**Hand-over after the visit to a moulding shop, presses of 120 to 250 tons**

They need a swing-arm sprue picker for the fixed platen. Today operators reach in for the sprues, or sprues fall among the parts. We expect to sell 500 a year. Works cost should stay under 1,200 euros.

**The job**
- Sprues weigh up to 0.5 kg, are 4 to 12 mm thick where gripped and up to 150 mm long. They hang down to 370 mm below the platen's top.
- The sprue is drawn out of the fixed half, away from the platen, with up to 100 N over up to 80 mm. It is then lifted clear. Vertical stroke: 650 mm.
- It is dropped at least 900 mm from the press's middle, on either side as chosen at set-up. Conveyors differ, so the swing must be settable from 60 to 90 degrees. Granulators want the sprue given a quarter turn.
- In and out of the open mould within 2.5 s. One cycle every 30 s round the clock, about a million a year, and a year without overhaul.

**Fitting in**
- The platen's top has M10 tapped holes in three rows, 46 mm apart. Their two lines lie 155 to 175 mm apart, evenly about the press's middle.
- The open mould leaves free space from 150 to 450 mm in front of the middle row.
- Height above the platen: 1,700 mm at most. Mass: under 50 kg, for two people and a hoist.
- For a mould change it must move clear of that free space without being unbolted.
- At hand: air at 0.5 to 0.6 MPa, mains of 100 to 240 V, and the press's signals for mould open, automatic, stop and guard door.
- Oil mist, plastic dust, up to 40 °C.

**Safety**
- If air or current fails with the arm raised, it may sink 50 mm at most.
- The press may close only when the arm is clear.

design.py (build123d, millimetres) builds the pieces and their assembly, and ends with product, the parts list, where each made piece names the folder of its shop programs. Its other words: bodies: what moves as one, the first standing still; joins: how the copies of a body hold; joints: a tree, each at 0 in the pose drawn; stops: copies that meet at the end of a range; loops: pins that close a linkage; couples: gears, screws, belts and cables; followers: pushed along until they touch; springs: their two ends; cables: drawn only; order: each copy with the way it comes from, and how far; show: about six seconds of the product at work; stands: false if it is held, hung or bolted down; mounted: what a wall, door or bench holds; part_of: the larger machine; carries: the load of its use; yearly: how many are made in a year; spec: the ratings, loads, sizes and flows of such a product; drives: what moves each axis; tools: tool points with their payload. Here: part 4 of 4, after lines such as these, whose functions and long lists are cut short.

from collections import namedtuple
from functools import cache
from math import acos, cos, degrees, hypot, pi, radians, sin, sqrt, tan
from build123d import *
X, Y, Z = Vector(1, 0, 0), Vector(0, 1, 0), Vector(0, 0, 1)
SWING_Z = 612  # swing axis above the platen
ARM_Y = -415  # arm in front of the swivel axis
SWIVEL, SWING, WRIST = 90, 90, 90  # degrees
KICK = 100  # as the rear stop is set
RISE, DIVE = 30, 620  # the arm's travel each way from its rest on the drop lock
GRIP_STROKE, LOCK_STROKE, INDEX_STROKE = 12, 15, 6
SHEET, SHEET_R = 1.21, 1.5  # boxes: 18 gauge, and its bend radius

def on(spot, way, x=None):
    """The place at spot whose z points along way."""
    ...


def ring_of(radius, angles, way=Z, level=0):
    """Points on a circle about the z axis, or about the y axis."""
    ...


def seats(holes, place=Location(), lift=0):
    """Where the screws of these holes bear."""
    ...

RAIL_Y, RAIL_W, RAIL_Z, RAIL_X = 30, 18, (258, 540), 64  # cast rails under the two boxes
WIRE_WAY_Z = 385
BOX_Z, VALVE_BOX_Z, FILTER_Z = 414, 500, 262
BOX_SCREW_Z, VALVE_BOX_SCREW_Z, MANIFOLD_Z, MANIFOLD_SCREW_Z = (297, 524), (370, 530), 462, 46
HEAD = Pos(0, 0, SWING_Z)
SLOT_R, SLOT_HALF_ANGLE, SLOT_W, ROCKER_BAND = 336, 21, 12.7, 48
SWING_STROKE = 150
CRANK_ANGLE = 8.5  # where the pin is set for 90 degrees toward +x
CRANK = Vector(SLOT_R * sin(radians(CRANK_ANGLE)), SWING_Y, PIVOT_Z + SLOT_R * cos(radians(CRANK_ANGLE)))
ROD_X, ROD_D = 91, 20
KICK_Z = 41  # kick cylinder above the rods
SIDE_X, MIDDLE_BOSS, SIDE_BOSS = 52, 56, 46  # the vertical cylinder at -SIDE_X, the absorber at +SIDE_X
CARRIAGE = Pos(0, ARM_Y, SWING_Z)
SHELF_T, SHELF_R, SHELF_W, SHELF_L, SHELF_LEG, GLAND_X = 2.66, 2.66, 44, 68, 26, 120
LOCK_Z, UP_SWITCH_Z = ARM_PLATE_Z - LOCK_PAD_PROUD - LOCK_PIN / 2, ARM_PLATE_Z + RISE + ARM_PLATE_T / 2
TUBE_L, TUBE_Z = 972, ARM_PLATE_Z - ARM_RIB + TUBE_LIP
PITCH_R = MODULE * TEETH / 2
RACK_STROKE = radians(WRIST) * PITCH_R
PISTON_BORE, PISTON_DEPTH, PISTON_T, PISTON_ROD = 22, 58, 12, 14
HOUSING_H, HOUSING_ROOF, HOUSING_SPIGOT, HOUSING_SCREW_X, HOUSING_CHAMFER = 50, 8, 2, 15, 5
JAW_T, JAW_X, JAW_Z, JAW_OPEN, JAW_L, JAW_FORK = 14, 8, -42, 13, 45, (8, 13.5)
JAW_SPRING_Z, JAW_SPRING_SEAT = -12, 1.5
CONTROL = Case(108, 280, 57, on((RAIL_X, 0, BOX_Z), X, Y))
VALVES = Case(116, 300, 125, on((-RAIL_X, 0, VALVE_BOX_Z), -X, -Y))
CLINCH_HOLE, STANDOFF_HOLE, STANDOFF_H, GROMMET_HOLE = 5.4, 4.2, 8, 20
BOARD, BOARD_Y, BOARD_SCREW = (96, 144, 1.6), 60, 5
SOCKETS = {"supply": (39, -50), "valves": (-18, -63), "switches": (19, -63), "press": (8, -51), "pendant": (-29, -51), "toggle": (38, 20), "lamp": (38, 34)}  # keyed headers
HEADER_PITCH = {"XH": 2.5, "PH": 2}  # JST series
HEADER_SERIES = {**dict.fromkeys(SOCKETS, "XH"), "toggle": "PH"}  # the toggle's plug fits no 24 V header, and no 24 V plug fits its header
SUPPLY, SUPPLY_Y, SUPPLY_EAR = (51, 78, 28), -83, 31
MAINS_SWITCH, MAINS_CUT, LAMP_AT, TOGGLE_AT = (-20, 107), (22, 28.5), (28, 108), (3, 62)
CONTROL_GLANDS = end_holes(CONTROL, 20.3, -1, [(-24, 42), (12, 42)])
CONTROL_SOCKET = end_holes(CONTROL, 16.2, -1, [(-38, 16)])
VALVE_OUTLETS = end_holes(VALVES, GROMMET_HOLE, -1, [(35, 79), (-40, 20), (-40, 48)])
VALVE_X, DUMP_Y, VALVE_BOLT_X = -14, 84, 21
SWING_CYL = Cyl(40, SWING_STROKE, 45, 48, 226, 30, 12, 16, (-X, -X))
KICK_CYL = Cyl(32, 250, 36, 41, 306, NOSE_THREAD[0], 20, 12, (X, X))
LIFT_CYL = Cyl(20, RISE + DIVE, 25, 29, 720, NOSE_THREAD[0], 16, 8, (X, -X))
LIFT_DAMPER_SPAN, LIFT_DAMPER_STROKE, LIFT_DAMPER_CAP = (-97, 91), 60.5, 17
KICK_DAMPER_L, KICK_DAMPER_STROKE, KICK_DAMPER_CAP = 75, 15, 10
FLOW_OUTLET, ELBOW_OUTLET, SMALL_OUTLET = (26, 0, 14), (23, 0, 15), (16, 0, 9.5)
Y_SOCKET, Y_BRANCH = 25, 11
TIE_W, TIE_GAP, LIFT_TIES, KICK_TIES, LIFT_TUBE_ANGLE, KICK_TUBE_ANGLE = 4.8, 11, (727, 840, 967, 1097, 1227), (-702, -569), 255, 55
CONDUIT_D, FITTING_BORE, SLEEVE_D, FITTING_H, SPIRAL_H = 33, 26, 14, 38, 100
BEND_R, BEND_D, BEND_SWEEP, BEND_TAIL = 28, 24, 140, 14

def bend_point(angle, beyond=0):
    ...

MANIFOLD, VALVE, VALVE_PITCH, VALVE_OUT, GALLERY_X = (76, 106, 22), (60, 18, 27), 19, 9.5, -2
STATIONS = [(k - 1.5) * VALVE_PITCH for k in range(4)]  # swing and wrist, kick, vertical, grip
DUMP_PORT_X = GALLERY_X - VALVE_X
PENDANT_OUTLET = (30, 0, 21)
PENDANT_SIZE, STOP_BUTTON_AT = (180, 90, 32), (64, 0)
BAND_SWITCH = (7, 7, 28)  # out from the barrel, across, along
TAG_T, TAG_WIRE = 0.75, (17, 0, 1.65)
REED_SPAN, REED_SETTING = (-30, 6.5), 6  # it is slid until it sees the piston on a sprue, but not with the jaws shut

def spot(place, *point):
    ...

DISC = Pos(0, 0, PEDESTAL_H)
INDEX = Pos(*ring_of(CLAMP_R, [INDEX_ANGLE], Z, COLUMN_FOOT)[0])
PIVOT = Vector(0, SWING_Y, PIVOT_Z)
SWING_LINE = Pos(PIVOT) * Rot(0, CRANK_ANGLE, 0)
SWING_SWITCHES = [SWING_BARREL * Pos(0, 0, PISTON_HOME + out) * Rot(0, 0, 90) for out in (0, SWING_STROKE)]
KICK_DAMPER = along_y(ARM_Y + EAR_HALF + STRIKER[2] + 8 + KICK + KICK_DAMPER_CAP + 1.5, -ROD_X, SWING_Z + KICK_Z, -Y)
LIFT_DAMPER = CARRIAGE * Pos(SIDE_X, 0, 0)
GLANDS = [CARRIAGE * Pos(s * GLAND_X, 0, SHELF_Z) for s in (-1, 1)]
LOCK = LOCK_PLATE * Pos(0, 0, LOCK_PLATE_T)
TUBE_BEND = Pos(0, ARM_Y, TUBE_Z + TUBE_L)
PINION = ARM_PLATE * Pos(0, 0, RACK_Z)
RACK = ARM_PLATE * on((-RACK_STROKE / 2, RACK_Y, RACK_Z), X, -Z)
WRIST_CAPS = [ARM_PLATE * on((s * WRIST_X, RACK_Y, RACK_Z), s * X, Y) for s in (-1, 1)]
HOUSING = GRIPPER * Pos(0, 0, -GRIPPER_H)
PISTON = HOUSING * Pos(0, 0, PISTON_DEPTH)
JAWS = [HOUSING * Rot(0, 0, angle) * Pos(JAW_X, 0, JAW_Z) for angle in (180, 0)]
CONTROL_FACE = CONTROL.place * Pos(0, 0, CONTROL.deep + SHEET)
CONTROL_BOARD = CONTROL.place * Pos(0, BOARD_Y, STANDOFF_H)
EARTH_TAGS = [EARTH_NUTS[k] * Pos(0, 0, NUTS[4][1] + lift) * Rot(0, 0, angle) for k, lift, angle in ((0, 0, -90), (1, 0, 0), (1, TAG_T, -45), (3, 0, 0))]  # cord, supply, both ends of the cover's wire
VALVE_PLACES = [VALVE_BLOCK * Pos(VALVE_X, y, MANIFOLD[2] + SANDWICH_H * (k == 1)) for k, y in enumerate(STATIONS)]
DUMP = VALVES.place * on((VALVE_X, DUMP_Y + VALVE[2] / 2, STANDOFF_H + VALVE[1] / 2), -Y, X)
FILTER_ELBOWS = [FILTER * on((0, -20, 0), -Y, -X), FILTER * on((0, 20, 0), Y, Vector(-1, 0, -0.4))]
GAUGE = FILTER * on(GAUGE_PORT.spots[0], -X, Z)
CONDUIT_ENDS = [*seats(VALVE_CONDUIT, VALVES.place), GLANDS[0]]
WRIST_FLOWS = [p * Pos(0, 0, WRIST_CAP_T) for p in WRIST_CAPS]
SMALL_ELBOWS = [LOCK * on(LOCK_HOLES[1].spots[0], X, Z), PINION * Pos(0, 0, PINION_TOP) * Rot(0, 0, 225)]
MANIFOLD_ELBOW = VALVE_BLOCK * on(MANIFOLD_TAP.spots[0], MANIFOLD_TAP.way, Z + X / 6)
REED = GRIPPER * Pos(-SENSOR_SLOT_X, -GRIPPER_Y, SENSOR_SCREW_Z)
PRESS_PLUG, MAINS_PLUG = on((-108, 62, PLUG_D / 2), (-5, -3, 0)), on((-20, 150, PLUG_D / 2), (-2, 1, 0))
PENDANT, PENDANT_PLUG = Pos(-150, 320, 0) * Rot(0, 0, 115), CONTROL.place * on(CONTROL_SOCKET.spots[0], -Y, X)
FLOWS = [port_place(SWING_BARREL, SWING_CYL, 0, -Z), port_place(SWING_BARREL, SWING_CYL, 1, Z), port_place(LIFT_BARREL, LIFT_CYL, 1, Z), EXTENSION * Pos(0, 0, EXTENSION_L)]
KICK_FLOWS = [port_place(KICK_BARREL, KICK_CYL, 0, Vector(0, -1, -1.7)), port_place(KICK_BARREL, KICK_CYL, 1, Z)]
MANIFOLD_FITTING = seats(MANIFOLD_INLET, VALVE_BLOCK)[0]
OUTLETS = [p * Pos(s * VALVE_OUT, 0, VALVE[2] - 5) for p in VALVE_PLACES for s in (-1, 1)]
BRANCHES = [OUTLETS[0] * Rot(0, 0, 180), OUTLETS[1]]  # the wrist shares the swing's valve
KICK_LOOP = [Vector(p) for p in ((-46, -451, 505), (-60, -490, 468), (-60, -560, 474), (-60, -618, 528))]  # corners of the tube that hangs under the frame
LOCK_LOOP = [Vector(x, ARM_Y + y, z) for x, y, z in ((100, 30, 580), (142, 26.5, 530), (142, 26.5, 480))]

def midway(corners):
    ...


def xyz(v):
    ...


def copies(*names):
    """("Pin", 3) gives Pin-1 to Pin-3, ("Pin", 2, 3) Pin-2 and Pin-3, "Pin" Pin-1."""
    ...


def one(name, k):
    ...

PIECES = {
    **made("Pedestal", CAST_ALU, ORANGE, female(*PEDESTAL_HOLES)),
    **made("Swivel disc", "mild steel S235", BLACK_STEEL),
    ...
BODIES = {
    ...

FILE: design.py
    "column": copies(
        "Column", "Swivel ring", "Swivel stop screw", ("Swivel washer", 4), ("Swivel screw", 4), "Index plunger", ("Swing bearing outer ring", 2), ("Bearing cap", 2),
        ("Bearing cap screw", 8), "Pivot sleeve", "Pivot washer", "Pivot screw", "Control tray", "Control cover", "Valve tray", "Valve cover", ("Tray screw", 8), ("Clinch nut", 6), ("Cover screw", 6),
        ("Grommet", 5), ("Standoff", 8), "Control board", "Power supply", ("Board screw", 6), ("Cable gland", 2), ("Gland nut", 2), "Pendant socket", "Socket nut",
        "Earth screw", "Cover earth screw", ("Earth nut", 5), ("Ring terminal", 4), "Pendant plug", "Dump valve", "Dump valve coil", ("Dump valve screw", 2), "Pressure switch",
        "Mains switch", "Power lamp", "Toggle switch", "Toggle nut", "Manifold", ("Manifold screw", 2), ("Silencer", 2), ("Valve", 3), ("Valve coil", 3), ("Valve screw", 6), "Filter regulator",
        "Grip valve", "Grip valve coil", "Kick regulator", ("Kick valve screw", 2), ("Branch fitting", 2),
        ("Regulator screw", 2), "Supply elbow", "Regulator elbow", "Tube fitting", "Manifold elbow", "Outlet reducer", "Outlet plug", "Conduit fitting", "Conduit nut"),
    "index pin": copies("Index pin"),
    "swing barrel": copies("Swing cylinder", ("Flow control", 2), ("Flow needle", 2), ("Swing switch", 2), ("Switch band", 2)),
    "swing rod": copies("Swing piston rod", "Rod end nut", "Rod end"),
    "frame": copies(
        "Rear bracket", "Swing shaft", ("Swing bearing inner ring", 2), ("Spacer", 2), "Frame key", "Rocker key", ("End washer", 2), ("Shaft end screw", 2), "Rocker", "Rocker screw",
        "Hub screw", "Blanking washer", "Blanking screw", ("Kick rod", 2), ("Rear rod screw", 2), "Front plate", ("Front rod screw", 2), ("Side beam", 2),
        ("Beam screw", 12), ("Rod clamp", 2), ("Rod clamp screw", 2), "Cylinder plate", ("Cylinder plate screw", 2), "Kick cylinder", ("Kick flow control", 2), ("Kick flow needle", 2),
        ("Kick cable tie", 4), ("Loop cable tie", 3), "Nose nut", "Kick absorber", "Absorber nut"),
    "crank pin": copies("Crank pin", "Crank washer", "Crank nut", "Circlip", "Rod end ball"),
    "kick plunger": copies("Kick absorber plunger", "Kick absorber cap"),
    "carriage": copies(
        "Carriage", ("Ball bush", 4), ("Bush spacer", 2), ("Bore circlip", 2), ("Tube bush", 2), ("Keeper washer", 2), ("Keeper screw", 2), "Kick piston rod", "Striker sleeve", "Kick rod screw",
        "Vertical cylinder", "Nose collar", "Collar set screw", ("Flow control", 3, 4), ("Flow needle", 3, 4), "Port extension", ("Cable tie", 10),
        "Vertical absorber", ("Absorber nut", 2, 3), "Conduit bracket", "Sleeve bracket", ("Conduit bracket screw", 4), one("Conduit fitting", 2), one("Conduit nut", 2), "Spiral gland", "Spiral gland nut",
        "Lock plate", ("Lock plate screw", 2), "Lock cylinder", ("Lock cylinder screw", 2), "Arm switch", "Small elbow", ("Lock cable tie", 2)),
    "upper plunger": copies("Vertical absorber plunger", "Vertical absorber cap"),
    "lower plunger": copies(one("Vertical absorber plunger", 2), one("Vertical absorber cap", 2)),
    "lock pin": copies("Lock pin", "Lock knob"),
    "arm": copies(
        "Guide tube", "Tube bend relief", "Stop plate", "Stop plate screw", "Arm plate", "Lock pad", "Vertical piston rod", "Piston rod nut", "Wrist body", ("Wrist screw", 4), ("Wrist cap", 2),
        ("Wrist cap seal", 2), ("Wrist cap screw", 8), ("Rack bumper", 2), ("Wrist flow control", 2), ("Wrist bearing outer ring", 2), "Tube cap", ("Tube cap screw", 2)),
    "rack": copies("Wrist rack", ("Rack seal", 2)),
    "hand": copies(
        "Gripper body", "Wrist pinion", ("Wrist bearing inner ring", 2), ("Circlip", 2, 3), "Pinion seal", one("Small elbow", 2), "Clamp cap", ("Clamp cap screw", 2), "Port plug", "Vent silencer",
        "Grip switch", "Grip switch screw", "Piston spring", "Jaw housing", ("Jaw housing screw", 2), ("Keeper pin", 2), ("Jaw pin", 2)),
    "piston": copies("Gripper piston", "Wedge", "Piston seal", "Piston magnet"),
    "left jaw": copies("Jaw", "Roller", "Roller pin", "Jaw spring"),  # each roller turns on its pin
    "right jaw": copies(one("Jaw", 2), one("Roller", 2), one("Roller pin", 2)),
}


def joined(first, second, how):
    """Pairs two lists of copies, or one copy with each of a list."""
    a, b = copies(first), copies(second)
    return [[p, b[k if len(b) > 1 else 0], how] for k, p in enumerate(a)]


# Screws and threaded ends of the moving links have thread-locker, but for those that are eased to set something.
JOINS = [
    *joined(("Swing bearing inner ring", 2), "Swing shaft", "press"), *joined(("Wrist bearing outer ring", 2), "Wrist body", "press"),
    *joined(("Tube bush", 2), "Carriage", "press"), *joined("Wedge", "Gripper piston", "press"),
    *joined(("Rack bumper", 2), ("Wrist cap", 2), "glue"), *joined(("Keeper pin", 2), "Jaw housing", "press"), *joined(("Standoff", 7, 8), "Valve tray", "press"),
    *joined(("Jaw pin", 2), "Jaw housing", "press"), *joined(("Roller pin", 2), ("Jaw", 2), "press"), *joined("Piston magnet", "Gripper piston", "glue"),
    *joined(("Clinch nut", 2), "Control tray", "press"), *joined(("Clinch nut", 3, 6), "Valve tray", "press"), *joined(("Standoff", 6), "Control tray", "press"),
    *joined(("Rod clamp", 2), "Kick rod", "clamp"), *joined("Stop plate", "Guide tube", "clamp"),  # eased, they slide to set the kick's place and stroke and the arm's depth
    *joined("Rocker", "Swing shaft", "clamp"), *joined(("Switch band", 2), "Swing cylinder", "clamp"), *joined(("Switch band", 2), ("Swing switch", 2), "clamp"),
    *joined(("Cable tie", 10), "Vertical cylinder", "tie"), *joined(("Kick cable tie", 4), "Kick cylinder", "tie"),
    *joined(("Branch fitting", 2), "Valve", "press"), *joined("Outlet reducer", "Grip valve", "press"), *joined("Outlet plug", "Grip valve", "press"),  # the collets of the push-in outlets grip them
    *joined("Tube bend relief", "Guide tube", "press"), *joined("Mains switch", "Control cover", "snap"), *joined("Power lamp", "Control cover", "snap"),
]


def joint(name, kind, parent, child, at, axis, travel, **more):
    return {"name": name, "type": kind, "on": parent, "moves": child, "at": xyz(at), "axis": xyz(axis), "range": list(travel), **more}


SETTING = (-SLOT_HALF_ANGLE - CRANK_ANGLE, SLOT_HALF_ANGLE - CRANK_ANGLE)  # of the crank pin, along the rocker's slot
JOINTS = [
    joint("swivel", "hinge", "base", "column", DISC.position, Z, (0, SWIVEL), after={"index": INDEX_STROKE}, holds_by=["Swivel ring-1", "Swivel disc-1"]),  # its four screws are eased first
    joint("index", "slide", "column", "index pin", INDEX.position, Z, (0, INDEX_STROKE), holds_by=["Index plunger-1", "Index pin-1"]),
    joint("swing", "hinge", "column", "frame", HEAD.position, -Y, (0, SWING), after={"swing setting": 0}),  # as far to the other side with the crank pin set there
    joint("swing setting", "hinge", "frame", "crank pin", PIVOT, Y, SETTING, holds_by=["Crank washer-1", "Rocker-1"]),
    joint("swing cylinder", "hinge", "column", "swing barrel", PIVOT, Y, (SETTING[0] - 2, SETTING[1] + 2)),
    joint("swing stroke", "slide", "swing barrel", "swing rod", CRANK, (CRANK - PIVOT).normalized(), (0, SWING_STROKE), after={"swing setting": 0}),
    joint("kick", "slide", "frame", "carriage", CARRIAGE.position, Y, (0, KICK)),
    joint("kick absorber", "slide", "frame", "kick plunger", KICK_DAMPER.position, Y, (0, KICK_DAMPER_STROKE)),
    joint("drop lock", "slide", "carriage", "lock pin", LOCK.position, X, (0, LOCK_STROKE)),
    joint("vertical", "slide", "carriage", "arm", CARRIAGE.position, -Z, (-RISE, DIVE), after={"drop lock": LOCK_STROKE}),
    joint("down absorber", "slide", "carriage", "upper plunger", LIFT_DAMPER.position, -Z, (0, LIFT_DAMPER_STROKE)),
    joint("up absorber", "slide", "carriage", "lower plunger", LIFT_DAMPER.position, Z, (-RISE, LIFT_DAMPER_STROKE - RISE)),
    joint("wrist", "hinge", "arm", "hand", PINION.position, Z, (0, WRIST)),
    joint("wrist rack", "slide", "arm", "rack", RACK.position, X, (0, RACK_STROKE)),
    joint("grip", "slide", "hand", "piston", PISTON.position, -Z, (0, GRIP_STROKE)),
    joint("left jaw", "hinge", "hand", "left jaw", JAWS[0].position, -Y, (0, JAW_OPEN)),
    joint("right jaw", "hinge", "hand", "right jaw", JAWS[1].position, Y, (0, JAW_OPEN)),
]


def put(way, travel, *names, **more):
    return {"put": [c for n in names for c in ([n] if n[0] == "@" else copies(n))], "from": xyz(way), "travel": travel, **more}


def first(*names):
    return {"put": copies(*names)}


def group(name, *steps):
    return {"group": name, "steps": list(steps)}


def fitted_in_place(how, *names):
    return {"put": copies(*names), "in_place": how}


def up(place):
    return place.z_axis.direction


ORDER = [
    first("Pedestal"), put(-Z, 35, ("Platen stud", 2)), put(Z, 20, ("Stud washer", 2)), put(Z, 20, ("Stud nut", 2)),
    put(Z, 20, "Swivel ring"), put(Z, 20, "Swivel disc"), put(Z, 35, ("Disc screw", 4)),
    group("column", first("Column"), put(-Z, 20, "Swivel stop screw")), put(Z, 20, "@column"),
    put(Z, 10, ("Swivel washer", 4)), put(Z, 35, ("Swivel screw", 4)), put(Z, 45, "Index plunger", "Index pin"),
    group("swing shaft", first("Swing shaft"), put(-Y, 85, "Swing bearing inner ring", "Swing bearing outer ring"), put(Y, 50, one("Swing bearing inner ring", 2), one("Swing bearing outer ring", 2))),
    put(Y, 10, one("Bearing cap", 2)), put(Y, 20, ("Bearing cap screw", 5, 8)), put(-Y, 220, "@swing shaft"), put(-Y, 70, "Bearing cap"), put(-Y, 20, ("Bearing cap screw", 4)),
    put(-Y, 70, "Spacer"), put(Y, 35, one("Spacer", 2)), put(-Z, 10, "Frame key"), put(-Z, 10, "Rocker key"),
    group("swing cylinder", first("Swing cylinder", "Swing piston rod"), put(Y, 10, ("Swing switch", 2)), fitted_in_place("opened", ("Switch band", 2)),
          put(up(SWING_LINE), 30, "Rod end nut"), put(up(SWING_LINE), 25, "Rod end", "Rod end ball"),
          *(put(up(FLOWS[k]), 10, one("Flow control", k + 1), one("Flow needle", k + 1)) for k in (0, 1)), put(Y, 25, "Crank pin"), put(-Y, 8, "Circlip")),
    put(Y, 10, "Pivot sleeve"), put(Y, 40, "@swing cylinder"), put(Y, 20, "Pivot washer"), put(Y, 50, "Pivot screw"),
    put(Y, 35, "Rocker"), put(Y, 20, "Crank washer"), put(Y, 20, "Crank nut"), put(Y, 10, one("End washer", 2)), put(Y, 35, one("Shaft end screw", 2)), put(X, 50, "Rocker screw"),
    group("rear bracket", first("Rear bracket"), put(-Y, 10, "Blanking washer"), put(-Y, 15, "Blanking screw"), put(-Y, 30, ("Kick rod", 2)), put(Y, 45, ("Rear rod screw", 2))),
    put(-Y, 55, "@rear bracket"), put(-Y, 10, "End washer"), put(-Y, 35, "Shaft end screw"), put(Z, 25, "Hub screw"),
    put(-Y, 540, one("Rod clamp", 2)), put(X, 45, one("Rod clamp screw", 2)),
    group("vertical cylinder", first("Vertical cylinder", "Vertical piston rod"), put(-Z, 190, "Nose collar")),
    group("carriage", first("Carriage"), put(Y, 145, ("Ball bush", 2)), put(Y, 100, ("Bush spacer", 2)), put(Y, 50, ("Ball bush", 3, 4)), put(Y, 8, ("Bore circlip", 2)),
          *(put(s * Z, travel, one(name, k)) for k, s in ((1, -1), (2, 1)) for travel, name in ((30, "Tube bush"), (5, "Keeper washer"), (12, "Keeper screw"))),
          put(Z, 260, "@vertical cylinder"), put(Y, 20, "Port extension"), put(Y, 14, "Collar set screw"),
          *(put(up(FLOWS[k]), 10, one("Flow control", k + 1), one("Flow needle", k + 1)) for k in (2, 3)),
          put(Z, 235, "Vertical absorber", ("Vertical absorber plunger", 2), ("Vertical absorber cap", 2)), put(-Z, 60, one("Absorber nut", 2)), put(Z, 90, one("Absorber nut", 3))),
    put(-Y, 420, "@carriage"), put(-Y, 330, "Rod clamp"), put(X, 45, "Rod clamp screw"),
    group("kick cylinder", first("Kick cylinder", "Kick piston rod"), put(Y, 80, "Nose nut")),
    put(-Y, 305, "Cylinder plate"), put(-Y, 30, ("Cylinder plate screw", 2)), put(-Y, 80, "@kick cylinder"), put(Y, 10, "Striker sleeve"), put(Y, 85, "Kick rod screw"),
    *(put(Z, 10, one("Kick flow control", k), one("Kick flow needle", k)) for k in (1, 2)),
    put(Y, 85, "Kick absorber", "Kick absorber plunger", "Kick absorber cap"), put(Y, 20, "Absorber nut"),
    put(-Y, 40, "Front plate"), put(-Y, 30, ("Front rod screw", 2)), put(-X, 25, "Side beam"), put(X, 25, one("Side beam", 2)), put(-X, 30, ("Beam screw", 6)), put(X, 30, ("Beam screw", 7, 12)),
    group("piston", first("Gripper piston"), put(-Z, 15, "Wedge"), put(Z, 8, "Piston magnet"), put(Z, 12, "Piston seal")),
    group("left jaw", first("Jaw"), put(Z, 12, "Roller"), put(-Y, 16, "Roller pin")),
    group("right jaw", first(one("Jaw", 2)), put(Z, 12, one("Roller", 2)), put(-Y, 16, one("Roller pin", 2))),
    group("jaws", first("Jaw spring"), put(-X, 10, "@left jaw"), put(X, 10, "@right jaw")),
    group("gripper", first("Gripper body"), put(-Z, 60, "@piston"), put(-Z, 75, "Piston spring"), put(-Z, 30, "Jaw housing"), put(-Z, 60, ("Jaw housing screw", 2)),
          put(-Z, 40, "@jaws"), put(-Y, 30, ("Jaw pin", 2), ("Keeper pin", 2)), put(-X, 8, "Port plug", "Vent silencer"), put(-Y, 8, "Grip switch"), put(-Y, 10, "Grip switch screw"), put(Z, 30, "Pinion seal")),
    group("rack", first("Wrist rack"), put(X, 12, one("Rack seal", 2))),
    *(group(f"wrist cap {k}", first(one("Wrist cap", k)), put(-s * X, 5, one("Rack bumper", k))) for k, s in ((1, -1), (2, 1))),
    group("wrist", first("Wrist body"), put(X, 85, "@rack"), put(-X, 12, "Rack seal", aside={"Wrist rack-1": [-7, 0, 0]}), put(Z, 100, "Wrist pinion"),
          put(Z, 45, "Wrist bearing inner ring", "Wrist bearing outer ring"), put(-Z, 40, one("Wrist bearing inner ring", 2), one("Wrist bearing outer ring", 2)),
          put(Z, 35, one("Circlip", 2)), put(-Z, 32, one("Circlip", 3)), put(Z, 35, one("Small elbow", 2)),
          *(put(s * X, travel, name) for k, s in ((1, -1), (2, 1)) for travel, name in ((5, one("Wrist cap seal", k)), (10, f"@wrist cap {k}"), (15, ("Wrist cap screw", 4 * k - 3, 4 * k)), (8, one("Wrist flow control", k)))),
          put(Z, 10, "Arm plate"), put(-Z, 8, "Lock pad"), put(Z, 25, ("Wrist screw", 4)), put(-Z, 30, "@gripper"), put(-Y, 12, "Clamp cap"), put(-Y, 22, ("Clamp cap screw", 2))),
    put(-Z, 25, "@wrist"), put(-Z, 12, "Piston rod nut"), put(Z, 250, "Guide tube"), put(Y, 30, "Tube cap"), put(Y, 45, ("Tube cap screw", 2)),
    put(Z, 90, "Stop plate"), put(-Y, 45, "Stop plate screw"), put(Z, 15, "Tube bend relief"),
    group("drop lock", first("Lock plate"), put(X, 30, "Lock cylinder", "Lock pin", "Lock knob"), put(-X, 20, ("Lock cylinder screw", 2)), put(X, 20, "Arm switch"), put(Y, 8, "Small elbow")),
    put(X, 40, "@drop lock"), put(X, 20, ("Lock plate screw", 2)),
    put(Z, 30, "Conduit bracket", "Sleeve bracket"), put(-X, 14, ("Conduit bracket screw", 2)), put(X, 14, ("Conduit bracket screw", 3, 4)),
    put(Z, 15, one("Conduit fitting", 2), "Spiral gland"), put(-Z, 10, one("Conduit nut", 2), "Spiral gland nut"),
    group("control tray", first("Control tray"), put(-Y, 6, ("Clinch nut", 2)), put(-X, 10, ("Standoff", 6)), put(X, 8, "Grommet"), put(-Z, 14, ("Cable gland", 2), "Pendant socket"),
          put(Z, 12, ("Gland nut", 2), "Socket nut")),
    put(X, 20, "@control tray"), put(X, 60, ("Tray screw", 4)), put(X, 60, "Control board", "Power supply"), put(X, 55, ("Board screw", 6)), put(Z, 18, "Earth screw"),
    *(put(-Z, 16, one(name, k)) for name, k in (("Earth nut", 1), ("Ring terminal", 1), ("Earth nut", 2), ("Ring terminal", 2), ("Ring terminal", 3), ("Earth nut", 3))),
    group("control cover", first("Control cover"), put(X, 20, "Mains switch", "Power lamp"), put(-X, 25, "Toggle switch"), put(X, 25, "Toggle nut"),
          put(Y, 12, "Cover earth screw"), put(-Y, 10, one("Earth nut", 4)), put(-Y, 10, one("Ring terminal", 4)), put(-Y, 10, one("Earth nut", 5))),
    put(X, 60, "@control cover"), put(Y, 10, ("Cover screw", 2)),
    put(-X, 40, "Filter regulator"), put(-X, 15, ("Regulator screw", 2)), put(-X, 10, "Pressure switch"), put(-Y, 10, "Regulator elbow"), put(Y, 10, "Supply elbow"),
    group("valve tray", first("Valve tray"), put(-Y, 6, ("Clinch nut", 3, 4)), put(Y, 6, ("Clinch nut", 5, 6)), put(-X, 8, one("Grommet", 2)), put(-Z, 8, ("Grommet", 3, 5)),
          put(X, 10, ("Standoff", 7, 8)), put(Z, 14, "Conduit fitting"), put(-Z, 12, "Conduit nut")),
    group("valve block", first("Manifold"), put(-X, 10, "Kick regulator"), *(put(-X, 30, one("Valve", k), one("Valve coil", k)) for k in (1, 2, 3)), put(-X, 30, "Grip valve", "Grip valve coil"),
          put(-X, 60, ("Valve screw", 6), ("Kick valve screw", 2)), put(-Z, 10, "Manifold elbow"), put(Z, 10, "Tube fitting", ("Silencer", 2)), put(-X, 18, ("Branch fitting", 2), "Outlet reducer", "Outlet plug")),
    put(-X, 20, "@valve tray"), put(-X, 130, ("Tray screw", 5, 8)), put(-X, 130, "@valve block"), put(-X, 45, ("Manifold screw", 2)), put(-X, 130, "Dump valve", "Dump valve coil"), put(-X, 30, ("Dump valve screw", 2)),
    put(-X, 130, "Valve cover"), put(Y, 10, ("Cover screw", 3, 4)), put(-Y, 10, ("Cover screw", 5, 6)),
    fitted_in_place("tied", ("Cable tie", 10), ("Kick cable tie", 4), ("Loop cable tie", 3), ("Lock cable tie", 2)),
    put(Z, 40, "Press plug", "Mains plug"), put(Z, 40, "Pendant", "Stop button"), put(-Z, 12, "Pendant plug"),
]

# ================================================================ tubes and cables
BLUE, BLACK, GREY = "#2468c8 plastic", "black rubber", "grey plastic"


def cable(d, finish, *corners):
    """Runs through corners (body, point), each rounded as widely as its legs allow."""
    bodies, points = [c[0] for c in corners], [Vector(c[1]) for c in corners]
    ways = [(b - a).normalized() for a, b in zip(points, points[1:])]
    turns = [0, *(tan(radians(a.get_angle(b)) / 2) for a, b in zip(ways, ways[1:])), 0]
    room = [(b - a).length / max(s + t, 1e-6) for a, b, s, t in zip(points, points[1:], turns, turns[1:])]
    stops = [(bodies[0], points[0], ways[0])]
    for k in range(1, len(points) - 1):
        run = min(room[k - 1], room[k]) * turns[k]
        stops += [(bodies[k], points[k] - ways[k - 1] * run, ways[k - 1]), (bodies[k], points[k] + ways[k] * run, ways[k])]
    stops.append((bodies[-1], points[-1], ways[-1]))
    kept = [s for s, after in zip(stops, stops[1:]) if (after[1] - s[1]).length > d / 2] + stops[-1:]
    return {"d": d, "finish": finish, "through": [[body, xyz(p), xyz(way)] for body, p, way in kept]}


def via(body, place, *points):
    return [(body, spot(place, *p)) for p in points]


def out_of(body, place, outlet, straight):
    """From inside an elbow, straight on past its collar."""
    return via(body, place, *((outlet[0] + beyond, 0, outlet[2]) for beyond in (-8, 0, straight)))


def into(*args):
    return out_of(*args)[::-1]


def through_ties(body, corners):
    return [(body, p) for corner, tie in zip(corners, midway(corners)) for p in (corner, spot(tie, 0, 0, -3), spot(tie, 0, 0, 3))]


def lane(corners, across, u, v):
    """A way beside the middle of a conduit."""
    points, out = [c[1] for c in corners], []
    for k, (body, p) in enumerate(corners):
        way = sum(((points[j + 1] - points[j]).normalized() for j in (k - 1, k) if 0 <= j < len(points) - 1), Vector()).normalized()
        side = (across - way * across.dot(way)).normalized()
        out.append((body, p + side * u + way.cross(side) * v))
    return out


def in_valve_box(*points):
    return via("column", VALVES.place, *points)


def in_control_box(*points):
    return via("column", CONTROL.place, *points)


def on_carriage(*points):
    return via("carriage", Pos(0, ARM_Y, 0), *points)


def on_arm(*points):
    return via("arm", Pos(0, ARM_Y, 0), *points)


HERE = Location()
ARCH = [
    *via("column", CONDUIT_ENDS[0], (0, 0, 10), (0, 0, FITTING_H), (0, 0, 80)), *via("column", HERE, (-165, -57, 821), (-232, -85, 920), (-255, -175, 975)),
    *via("carriage", HERE, (-215, -330, 997), (-136, -480, 948), (-113, -458, 830)), *via("carriage", CONDUIT_ENDS[1], (0, 0, 74), (0, 0, FITTING_H), (0, 0, 0)),
]
SLEEVE = [  # its bow to the rear is the slack for the arm's rise
    *via("carriage", GLANDS[1], (0, 0, 20), (0, 0, SPIRAL_H), (0, 0, SPIRAL_H + 16)), *on_carriage((136, 32, 896)), *on_arm((52, 135, 1154), (88, 0, 1400)),
    *via("arm", TUBE_BEND, bend_point(BEND_SWEEP, BEND_TAIL), bend_point(BEND_SWEEP, 1)),
]
DOWN_THE_TUBE = via("arm", TUBE_BEND, bend_point(BEND_SWEEP, -BEND_R * tan(radians(BEND_SWEEP / 4))), bend_point(0, BEND_R * tan(radians(BEND_SWEEP / 4))))


def over_the_arch(u, v):
    """From inside the valve box to under the carriage's left bracket."""
    return lane([*via("column", CONDUIT_ENDS[0], (0, 0, -45)), *ARCH[2:]], X, u, v)


def over_the_valves(k, height, x=0, socket=0):
    return via("column", OUTLETS[k] * Pos(x, 0, 0), (0, 0, socket + 2), (0, 0, socket + 15), (0, 0, height), (0, 55 - STATIONS[k // 2], height))


def from_branch(k, height):
    return via("column", BRANCHES[k], (0, 0, Y_SOCKET + 2), (0, 0, Y_SOCKET + 14), (0, 0, height))


def behind_the_carriage(u, v, z):
    """Down past the left housing, and across."""
    return on_carriage((u - GLAND_X, -v, 676), (u / 2 - 128, -v, 640), (u / 2 - 128, 34, z))


def up_the_sleeve(u, v, z):
    """From behind the carriage to the foot of the guide tube."""
    way = [*on_carriage((GLAND_X + 8, 6, 600), (GLAND_X + 8, 0, 645), (GLAND_X, 0, 670)), *SLEEVE[1:-1], *DOWN_THE_TUBE, *on_arm((0, 0, TUBE_Z + 60))]
    return [*on_carriage((GLAND_X + 8, 34, z)), *lane(way, Y, u, v)]


def to_wrist_cap(k, s):
    return [*on_arm((s * 4, 5, 443), (s * 3, 42, 443)), *into("arm", WRIST_FLOWS[k], SMALL_OUTLET, 38)]


def along_barrel(body, place, c, angle, *levels):
    return via(body, place, *(ring_of(c.barrel / 2 + 4.1, [angle], Z, level)[0] for level in levels))


AIR_IN, SWING_A, SWING_B = VALVE_OUTLETS.spots
AIR = [
    cable(10, BLACK, *out_of("column", FILTER_ELBOWS[1], ELBOW_OUTLET, 50), *via("base", HERE, (-212, 35, 218), (-230, 35, 150), (-160, 62, 5), (-128, 135, 5), (-190, 265, 5))),
    cable(8, BLUE, *out_of("column", FILTER_ELBOWS[0], ELBOW_OUTLET, 25), *in_valve_box(AIR_IN + 25 * Y, (21, -80, AIR_IN.Z), (21, -10, AIR_IN.Z), (-45, 80, 45), (-45, 140, 45)),
          *via("column", DUMP, (DUMP_PORT_X, 0, -42), (DUMP_PORT_X, 0, 3))),
    cable(8, BLUE, *via("column", DUMP, *((DUMP_PORT_X, 0, VALVE[2] + z) for z in (-3, 10, 16))), *via("column", MANIFOLD_FITTING, (0, 0, 28), (0, 0, 22), (0, 0, 8))),
    cable(8, BLUE, *from_branch(0, 68), *in_valve_box((-44, -112, 110), SWING_A + 36 * Y, SWING_A - 31 * Y), *via("column", HERE, (-84, 104, 314)), *into("swing barrel", FLOWS[1], FLOW_OUTLET, 55)),
    cable(8, BLUE, *from_branch(1, 68), *in_valve_box((-22, -122, 112), SWING_B + 26 * Y, SWING_B - 31 * Y), *via("column", HERE, (-104, 114, 322)), *into("swing barrel", FLOWS[0], FLOW_OUTLET, 70)),

    cable(8, BLUE, *over_the_valves(2, 42), *over_the_arch(-4.2, -4.2), *on_carriage((-GLAND_X - 4.2, 4.2, 670), (-131, 4, 540)), *via("frame", HERE, (-126, -550, 540)), *into("frame", KICK_FLOWS[0], FLOW_OUTLET, 34)),
    cable(8, BLUE, *over_the_valves(3, 42), *over_the_arch(-4.2, 4.2), *on_carriage((-GLAND_X - 4.2, -4.2, 674), (-99, -28, 674), (-44, -32, 675), (-30, -36, 580)),
          *through_ties("frame", KICK_LOOP), *via("frame", HERE, KICK_LOOP[-1], (-61, -530, 596), (-60, -492, 640), (-68, -510, 673)),
          *along_barrel("frame", on((-ROD_X, 0, SWING_Z + KICK_Z), -Y, X), KICK_CYL, KICK_TUBE_ANGLE, 545, 712, 722), *into("frame", KICK_FLOWS[1], FLOW_OUTLET, 10)),
    cable(8, BLUE, *over_the_valves(4, 50), *over_the_arch(4.2, -4.2), *on_carriage((4.2 - GLAND_X, 4.2, 682), (-119, 6, 655), (-120, 52, 632), (-116, 52, 562), (-SIDE_X, 49, 556)), *into("carriage", FLOWS[3], FLOW_OUTLET, 25)[1:]),
    cable(8, BLUE, *over_the_valves(5, 50), *over_the_arch(4.2, 4.2), *on_carriage((4.2 - GLAND_X, -4.2, 696), (4.2 - GLAND_X, -4.2, 672), (-86, -42, 677), (-61, -31, 700)),
          *along_barrel("carriage", Pos(-SIDE_X, ARM_Y, 0), LIFT_CYL, LIFT_TUBE_ANGLE, 716, 724, 1235, 1262), *into("carriage", FLOWS[2], FLOW_OUTLET, 12)),
    cable(4, BLUE, *over_the_valves(0, 56, -Y_BRANCH, Y_SOCKET), *over_the_arch(-8.6, 0), *behind_the_carriage(-8.6, 0, 566), *up_the_sleeve(2.2, -2.2, 566), *to_wrist_cap(0, -1)),
    cable(4, BLUE, *over_the_valves(1, 56, Y_BRANCH, Y_SOCKET), *over_the_arch(0, -8.6), *behind_the_carriage(0, -8.6, 571), *up_the_sleeve(2.2, 2.2, 571), *to_wrist_cap(1, 1)),
    cable(4, BLUE, *out_of("column", MANIFOLD_ELBOW, SMALL_OUTLET, 72), *in_valve_box((14, 44, 99)), *over_the_arch(0, 8.6), *behind_the_carriage(0, 8.6, 576),
          *through_ties("carriage", LOCK_LOOP), *into("carriage", SMALL_ELBOWS[0], SMALL_OUTLET, 24)),
    cable(4, BLUE, *over_the_valves(7, 38), *over_the_arch(8.6, 0), *behind_the_carriage(8.6, 0, 561), *up_the_sleeve(-2.2, -2.2, 561),
          *on_arm((0, -1, 447), (16, -30, 448), (-19, -30, 445), (-19, 11, 435), (19, 11, 431), (19, -33, 433), (-15, -33, 438)), *into("hand", SMALL_ELBOWS[1], SMALL_OUTLET, 5.3)),
    cable(CONDUIT_D, "black plastic", *ARCH[:-1], *via("carriage", CONDUIT_ENDS[1], (0, 0, 10))),
    cable(SLEEVE_D, "#b4481e plastic", *SLEEVE),
]


def from_socket(name, along, height):
    x, y = SOCKETS[name]
    return via("column", CONTROL_BOARD, (x + along, y, BOARD[2] + 3), (x + along, y, height))


def into_the_column(name, along, k):
    """From a header, through the grommet, on one of nine lanes."""
    u, v, _ = ring_of(5 * (k < 8), [45 * k])[0]
    return [*from_socket(name, along, 24 + v), *in_control_box((u, WIRE_WAY_Z - BOX_Z - v, 32 + v))], Vector(0, u, WIRE_WAY_Z - v)


def to_valve_box(name, along, k, height):
    way, point = into_the_column(name, along, k)
    return [*way, ("column", point - X * (RAIL_X + height))]


def to_swing_switch(n, k):
    """Through the valve box and out of it beside the swing cylinder's tube."""
    s, out = 1 - 2 * n, SWING_CYL.barrel / 2 + BAND_SWITCH[0] / 2
    way = [*to_valve_box("switches", -3.75 - 7.5 * n, k, 17 + 4 * n), *in_valve_box(*(SWING_A + (1.4 * s, rise, -5.5) for rise in (30 - 4 * s, -44 - 1.4 * s))), *via("column", HERE, (-78.5, 130, 300 - 1.4 * s))]
    return [*way, *via("swing barrel", SWING_SWITCHES[n], (out + 8, 24, 58 * s), (out, 0, 48 * s), (out, 0, (BAND_SWITCH[2] / 2 - 1) * s))]


def to_coil(k, along):
    height = 96 + 4 * k
    way = [*to_valve_box("valves", along, k + 2, height), *in_valve_box((VALVE_X + COIL_PLUG[0], -90, height), (VALVE_X + COIL_PLUG[0], MANIFOLD_Z - VALVE_BOX_Z + STATIONS[k], height))]
    return [*way, *via("column", VALVE_PLACES[k], COIL_PLUG)]


def cores(way, *finishes):
    return [cable(1.5, finish, *lane(way, Y + Z / 3, u, v)) for finish, (u, v, _) in zip(finishes, ring_of(0.9, (0, 120, 240)))]


def mains_wire(finish, start, side, end):
    """Along the box's front wall, clear of the board."""
    return cable(2, finish, *in_control_box(*start, (side[0], -25, side[1]), (side[0], 75, side[1]), *end))


def into_tag(k, straight):
    return [spot(CONTROL.place.inverse() * EARTH_TAGS[k], TAG_WIRE[0] + beyond, *TAG_WIRE[1:]) for beyond in (straight, -5)]


def switch_tab(across, along):
    x, y = MAINS_SWITCH[0] + 5 * across, MAINS_SWITCH[1] + 9 * along
    return [(x, y, 32), (x, y, CONTROL.deep + SHEET - 17)]


def supply_terminal(k):
    return [(8 * k - 16, SUPPLY_Y + 32, STANDOFF_H + 13), (8 * k - 16, SUPPLY_Y + 32, 48)]


MAINS_IN, PRESS_IN = CONTROL_GLANDS.spots
CORD_END = MAINS_IN + 74 * Y
SPLITTER, COIL_PLUG = on_carriage((50, 34, 556)), (58, 0, VALVE[2] + 17)
BROWN, NEUTRAL, EARTH, RED = "brown plastic", "light blue plastic", "green plastic", "red plastic"
# Mains, 100 to 240 V, 0.6 A: plug, cord, two-pole rocker switch, fused 24 V supply. The cord's earth has its own nut on the tray's stud;
# from there one wire goes to the supply and one to the cover's stud. Both studs sit on bare metal.
# 24 V, 1.1 A, from the supply to the board's 1.25 A fuse: regulator, lamp, four switches at 10 mA, press inputs, pendant.
# 24 V, 0.6 A, behind the stop chain: the dump valve and seven valve coils at 105 mA, four of them at a time, and the relays at 9 mA.
# The chain is contacts in series, with no chip in it: the pendant's stop button, the press's stop, its guard door, the pressure switch, and a relay that holds itself once the start key is pressed.
# When it opens, swing, wrist, kick and arm halt on their valves' closed centres, the dump valve vents the manifold, the jaws open and the drop lock's pin comes out.
# The valves' hand overrides let off the air that holds an axis.
# While the chain is closed, the arm's up coil is on whenever its down coil is off: at a start the air takes the arm's weight as the lock's pin goes in.
# 5 V, 70 mA, from the board's regulator: microcontroller, transistors' bases and buzzer.
# Valves: swing with wrist, kick and vertical on three wires each, grip on two, every coil on a transistor of the board; the dump valve on two, straight on the chain.
# Inputs, all switching to plus: both ends of the swing piston on three-core leads; arm up and sprue gripped on a four-core lead that forks behind the carriage; the run toggle.
# The press lead brings mould open, automatic, stop and door, and takes the stop button's second pole and three relay contacts: mould may close, may open, may eject.
# "May close" also runs through a relay that only the arm-up switch or the swung-out switch can pull in.
WIRES = [
    cable(7, BLACK, *via("base", MAINS_PLUG, (0, 0, 1), (0, 0, -50)), *via("base", HERE, (22, 104, 108), (80, 66, 170)), *in_control_box(MAINS_IN - 60 * Y, MAINS_IN - 30 * Y, CORD_END)),
    cable(8, BLACK, *via("base", PRESS_PLUG, (0, 0, 1), (0, 0, -75)), *via("base", HERE, (8, 112, 60), (84, 66, 140)), *in_control_box(PRESS_IN - 70 * Y, PRESS_IN - 30 * Y, (PRESS_IN.X, BOARD_Y + SOCKETS["press"][1], PRESS_IN.Z)), from_socket("press", 3, 0)[0]),
    mains_wire(BROWN, (CORD_END - 2 * X, CORD_END + (-2, 12, 0)), (-47, 42), switch_tab(-1, -1)),
    mains_wire(NEUTRAL, (CORD_END + 2 * X, CORD_END + (2, 12, 0)), (-44, 42), switch_tab(1, -1)),
    mains_wire(EARTH, (CORD_END + 2 * Z, CORD_END + (0, 12, 2)), (-50, 32), ((-46, 100, 22), (-2, 108, 22), *into_tag(0, 16))),
    mains_wire(BROWN, supply_terminal(0), (-47, 37), ((-44, 116, 32), *switch_tab(-1, 1))),
    mains_wire(NEUTRAL, supply_terminal(1), (-44, 37), ((-38, 126, 32), *switch_tab(1, 1))),
    mains_wire(EARTH, supply_terminal(2), (-50, 46), ((-48, 116, 52), *into_tag(1, 13))),
    cable(2, EARTH, *in_control_box(*into_tag(3, 60)[::-1], (16, 24, 46), (14, 128, 48), (-8, 130, 40), *into_tag(2, 7))),
    *(cable(2, finish, *in_control_box(*supply_terminal(3 + k)), *from_socket("supply", 1.25 - 2.5 * k, 28)[::-1]) for k, finish in enumerate((BLACK, RED))),
    cable(5, GREY, *via("column", seats(CONTROL_SOCKET, CONTROL.place)[0], (0, 0, -10), (0, 0, -95)), *in_control_box((-34, -22, 36)), *from_socket("pendant", 0, 28)[::-1]),
    *(cable(1.5, finish, *from_socket(name, s * HEADER_PITCH[HEADER_SERIES[name]] / 2, 22), *via("column", CONTROL_FACE, (x, y + 1.5 * s, -28), (x, y + 1.5 * s, depth)))
      for name, (x, y), depth in (("toggle", TOGGLE_AT, -14), ("lamp", LAMP_AT, -11)) for s, finish in ((-1, RED), (1, BLACK))),
    cable(6, BLACK, *out_of("column", PENDANT_PLUG, PENDANT_OUTLET, 90), *via("base", HERE, (35, 140, 170), (-45, 185, 90)), *via("base", PENDANT, *((-PENDANT_SIZE[0] / 2 - x, 0, PENDANT_SIZE[2] / 2) for x in (48, 22, 0)))),
    *(wire for k in range(3) for wire in cores(to_coil(k, 7.5 * k - 12.5), RED, BLACK, GREY)),
    *cores(to_coil(3, 8.75), RED, BLACK),
    *cores([*to_valve_box("valves", 13.75, 6, 17), *in_valve_box((VALVE_X + COIL_PLUG[0], -112, 17), (VALVE_X + COIL_PLUG[0], -95, 17)), *via("column", DUMP, COIL_PLUG)], RED, BLACK),
    *(cable(2.6, BLACK, *to_swing_switch(n, k)) for n, k in ((0, 0), (1, 7))),
    cable(2.6, BLACK, *to_valve_box("switches", 12.5, 1, AIR_IN.Z), *in_valve_box(AIR_IN + (-5.5, 18, 0), AIR_IN - (5.5, 20, 0)), *via("column", GAUGE, (45, 0, 16), (20, 0, 16))),
    cable(3.4, BLACK, *to_valve_box("switches", 5, 8, 118), *in_valve_box((20, -70, 118), (20, 40, 114)), *over_the_arch(0, 0), *behind_the_carriage(0, 0, 556), *SPLITTER),
    cable(3, BLACK, *SPLITTER, *on_carriage((80, 34, 556), (112, 14, 578), (150, 0, 540)), *via("carriage", LOCK, (0, UP_SWITCH_Z - LOCK_Z, 68), (0, UP_SWITCH_Z - LOCK_Z, 33))),
    cable(2.5, BLACK, *SPLITTER, *up_the_sleeve(-2.2, 2.2, 556), *on_arm((0, 6, 438.5), (0, 34, 438.5), (-10, 34, 378)), *via("hand", REED, (-22, 30, 40), (-18, -12, 44), (0, -6, 38), (0, 1.5, 28), (0, 1.5, REED_SPAN[1] - 1))),
]
CABLES = AIR + WIRES

TIP, SPRUE_PULL = spot(HOUSING, 0, 0, JAW_Z - JAW_L + 10), 100
product = {
    "name": "Swing-arm sprue picker 650",
    "yearly": 500,
    "pieces": PIECES,
    "bodies": BODIES,
    "joins": JOINS,
    "joints": JOINTS,
    "stops": [
        *({"joint": "swivel", "at": at, "between": ["Swivel stop screw-1", "Swivel disc-1"]} for at in (0, SWIVEL)),
        *({"joint": "swing setting", "at": at, "between": ["Crank pin-1", "Rocker-1"]} for at in SETTING),
        *({"joint": "swing stroke", "at": at, "between": ["Swing piston rod-1", "Swing cylinder-1"]} for at in (0, SWING_STROKE)),
        {"joint": "kick", "at": 0, "between": ["Kick piston rod-1", "Kick cylinder-1"]}, {"joint": "kick", "at": KICK, "between": ["Carriage-1", "Rod clamp-2"]},
        *({"joint": "vertical", "at": at, "between": ["Vertical piston rod-1", "Vertical cylinder-1"]} for at in (-RISE, DIVE)),
        {"joint": "wrist", "at": 0, "between": ["Wrist rack-1", "Rack bumper-1"]}, {"joint": "wrist", "at": WRIST, "between": ["Wrist rack-1", "Rack bumper-2"]},
        {"joint": "grip", "at": 0, "between": ["Gripper piston-1", "Gripper body-1"]}, {"joint": "grip", "at": GRIP_STROKE, "between": ["Gripper piston-1", "Jaw housing-1"]},
    ],
    "loops": [{"between": ["swing rod", "crank pin"], "at": xyz(CRANK), "axis": xyz(Y)}],
    "couples": [{"follows": "wrist rack", "drive": "wrist", "ratio": radians(PITCH_R), "between": ["Wrist rack-1", "Wrist pinion-1"]}],  # it is the rack that drives the pinion
    "followers": [
        {"joint": "left jaw", "between": ["Roller-1", "Wedge-1"], "toward": -1}, {"joint": "right jaw", "between": ["Roller-2", "Wedge-1"], "toward": -1},
        {"joint": "kick absorber", "between": ["Kick absorber cap-1", "Kick rod screw-1"], "toward": -1},
        {"joint": "down absorber", "between": ["Vertical absorber cap-1", "Stop plate-1"], "toward": -1},
        {"joint": "up absorber", "between": ["Vertical absorber cap-2", "Arm plate-1"], "toward": -1},
    ],
    "springs": [
        {"copy": "Piston spring-1", "from": ["hand", xyz(spot(HOUSING, 0, 0, HOUSING_SPIGOT))], "to": ["piston", xyz(spot(PISTON, 0, 0, -PISTON_T))]},
        {"copy": "Jaw spring-1", **{end: [body, xyz(spot(p, JAW_SPRING_SEAT, 0, JAW_SPRING_Z))] for end, body, p in zip(("from", "to"), ("left jaw", "right jaw"), JAWS)}},
    ],
    "drives": [  # rated at 0.5 MPa, peak at 0.6
        {"joint": "swing", "by": ["Swing cylinder-1", "Swing piston rod-1"], "rated": 33, "peak": 40, "speed": 130},  # on the return stroke, at the crank's shortest lever
        {"joint": "kick", "by": ["Kick cylinder-1", "Kick piston rod-1"], "rated": 173, "peak": 173, "speed": 500},  # behind its own regulator
        {"joint": "vertical", "by": ["Vertical cylinder-1", "Vertical piston rod-1"], "rated": 132, "peak": 158, "speed": 2000},
        {"joint": "wrist rack", "by": ["Wrist body-1", "Wrist rack-1"], "rated": 100, "peak": 120, "speed": 47},  # 0.9 N m at the wrist, throttled to 300 degrees a second
        {"joint": "grip", "by": ["Gripper body-1", "Gripper piston-1"], "rated": 140, "peak": 178, "speed": 120},  # less its spring
        {"joint": "drop lock", "by": ["Lock cylinder-1", "Lock pin-1"], "rated": 93, "peak": 116, "speed": 100},  # less its spring
    ],
    "tools": [{"on": "Jaw housing-1", "at": xyz(TIP), "payload_kg": 0.5}],
    "cables": CABLES,
    "order": ORDER,
    "show": [
        {"move": {"drop lock": LOCK_STROKE, "vertical": -RISE}, "seconds": 0.3},  # air on
        {"move": {"vertical": DIVE}, "seconds": 0.6}, {"move": {"kick": KICK}, "seconds": 0.3}, {"move": {"grip": GRIP_STROKE}, "seconds": 0.2},
        {"move": {"kick": 0}, "seconds": 0.3}, {"move": {"vertical": -RISE}, "seconds": 0.6}, {"move": {"swing": SWING, "wrist": WRIST, "swing setting": 0}, "seconds": 0.9},
        {"move": {"vertical": DIVE}, "seconds": 0.6}, {"move": {"grip": 0}, "seconds": 0.2}, {"move": {"vertical": -RISE}, "seconds": 0.6}, {"move": {"swing": 0, "wrist": 0, "swing setting": 0}, "seconds": 0.9},
        {"move": {"drop lock": 0}, "seconds": 0.2}, {"move": {"vertical": 0}, "seconds": 0.4},  # air off
    ],
    "stands": False,
    "mounted": copies("Pedestal", ("Platen stud", 2)),
    "part_of": "injection moulding press",  # arm and rocker move in the open, inside the press's guards
    "carries": [{"on": ["Jaw housing-1"], "newtons": 5}],
    "spec": {
        "grams": 40000,
        "volts": 230,
        "watts": 25,
        "loads": [
            {"in": "Gripper body-1", "bar": 6}, {"in": "Wrist body-1", "bar": 6},
            {"on": "Jaw housing-1", "newtons": SPRUE_PULL, "way": xyz(Y), "at": xyz(TIP)}, {"on": "Carriage-1", "newtons": SPRUE_PULL, "way": xyz(Y), "at": xyz(TIP - Z * DIVE)},  # arm up, and at full dive
        ],
        "work": [
            {"drive": "swing stroke", "by": "fluid", "out": "swing", "travel": SWING, "newtons": 25000, "rated": 628},
            {"drive": "grip", "by": "fluid", "out": "right jaw", "travel": 12.5, "newtons": 85 * (JAW_L - 10), "rated": 228},
        ],
        "flows": [
            {"of": "air", "bar": 6, "in": xyz(spot(SMALL_ELBOWS[1], SMALL_OUTLET[0] - 2, 0, SMALL_OUTLET[2])), "out": xyz(spot(PISTON, 0, 0, 2)), "bore": 1.5},
            {"of": "air", "bar": 6, "in": xyz(spot(WRIST_FLOWS[1], SMALL_OUTLET[0] - 2, 0, SMALL_OUTLET[2])), "out": xyz(spot(WRIST_CAPS[1], 0, 0, -5)), "bore": 1.5},
        ],
    },
}
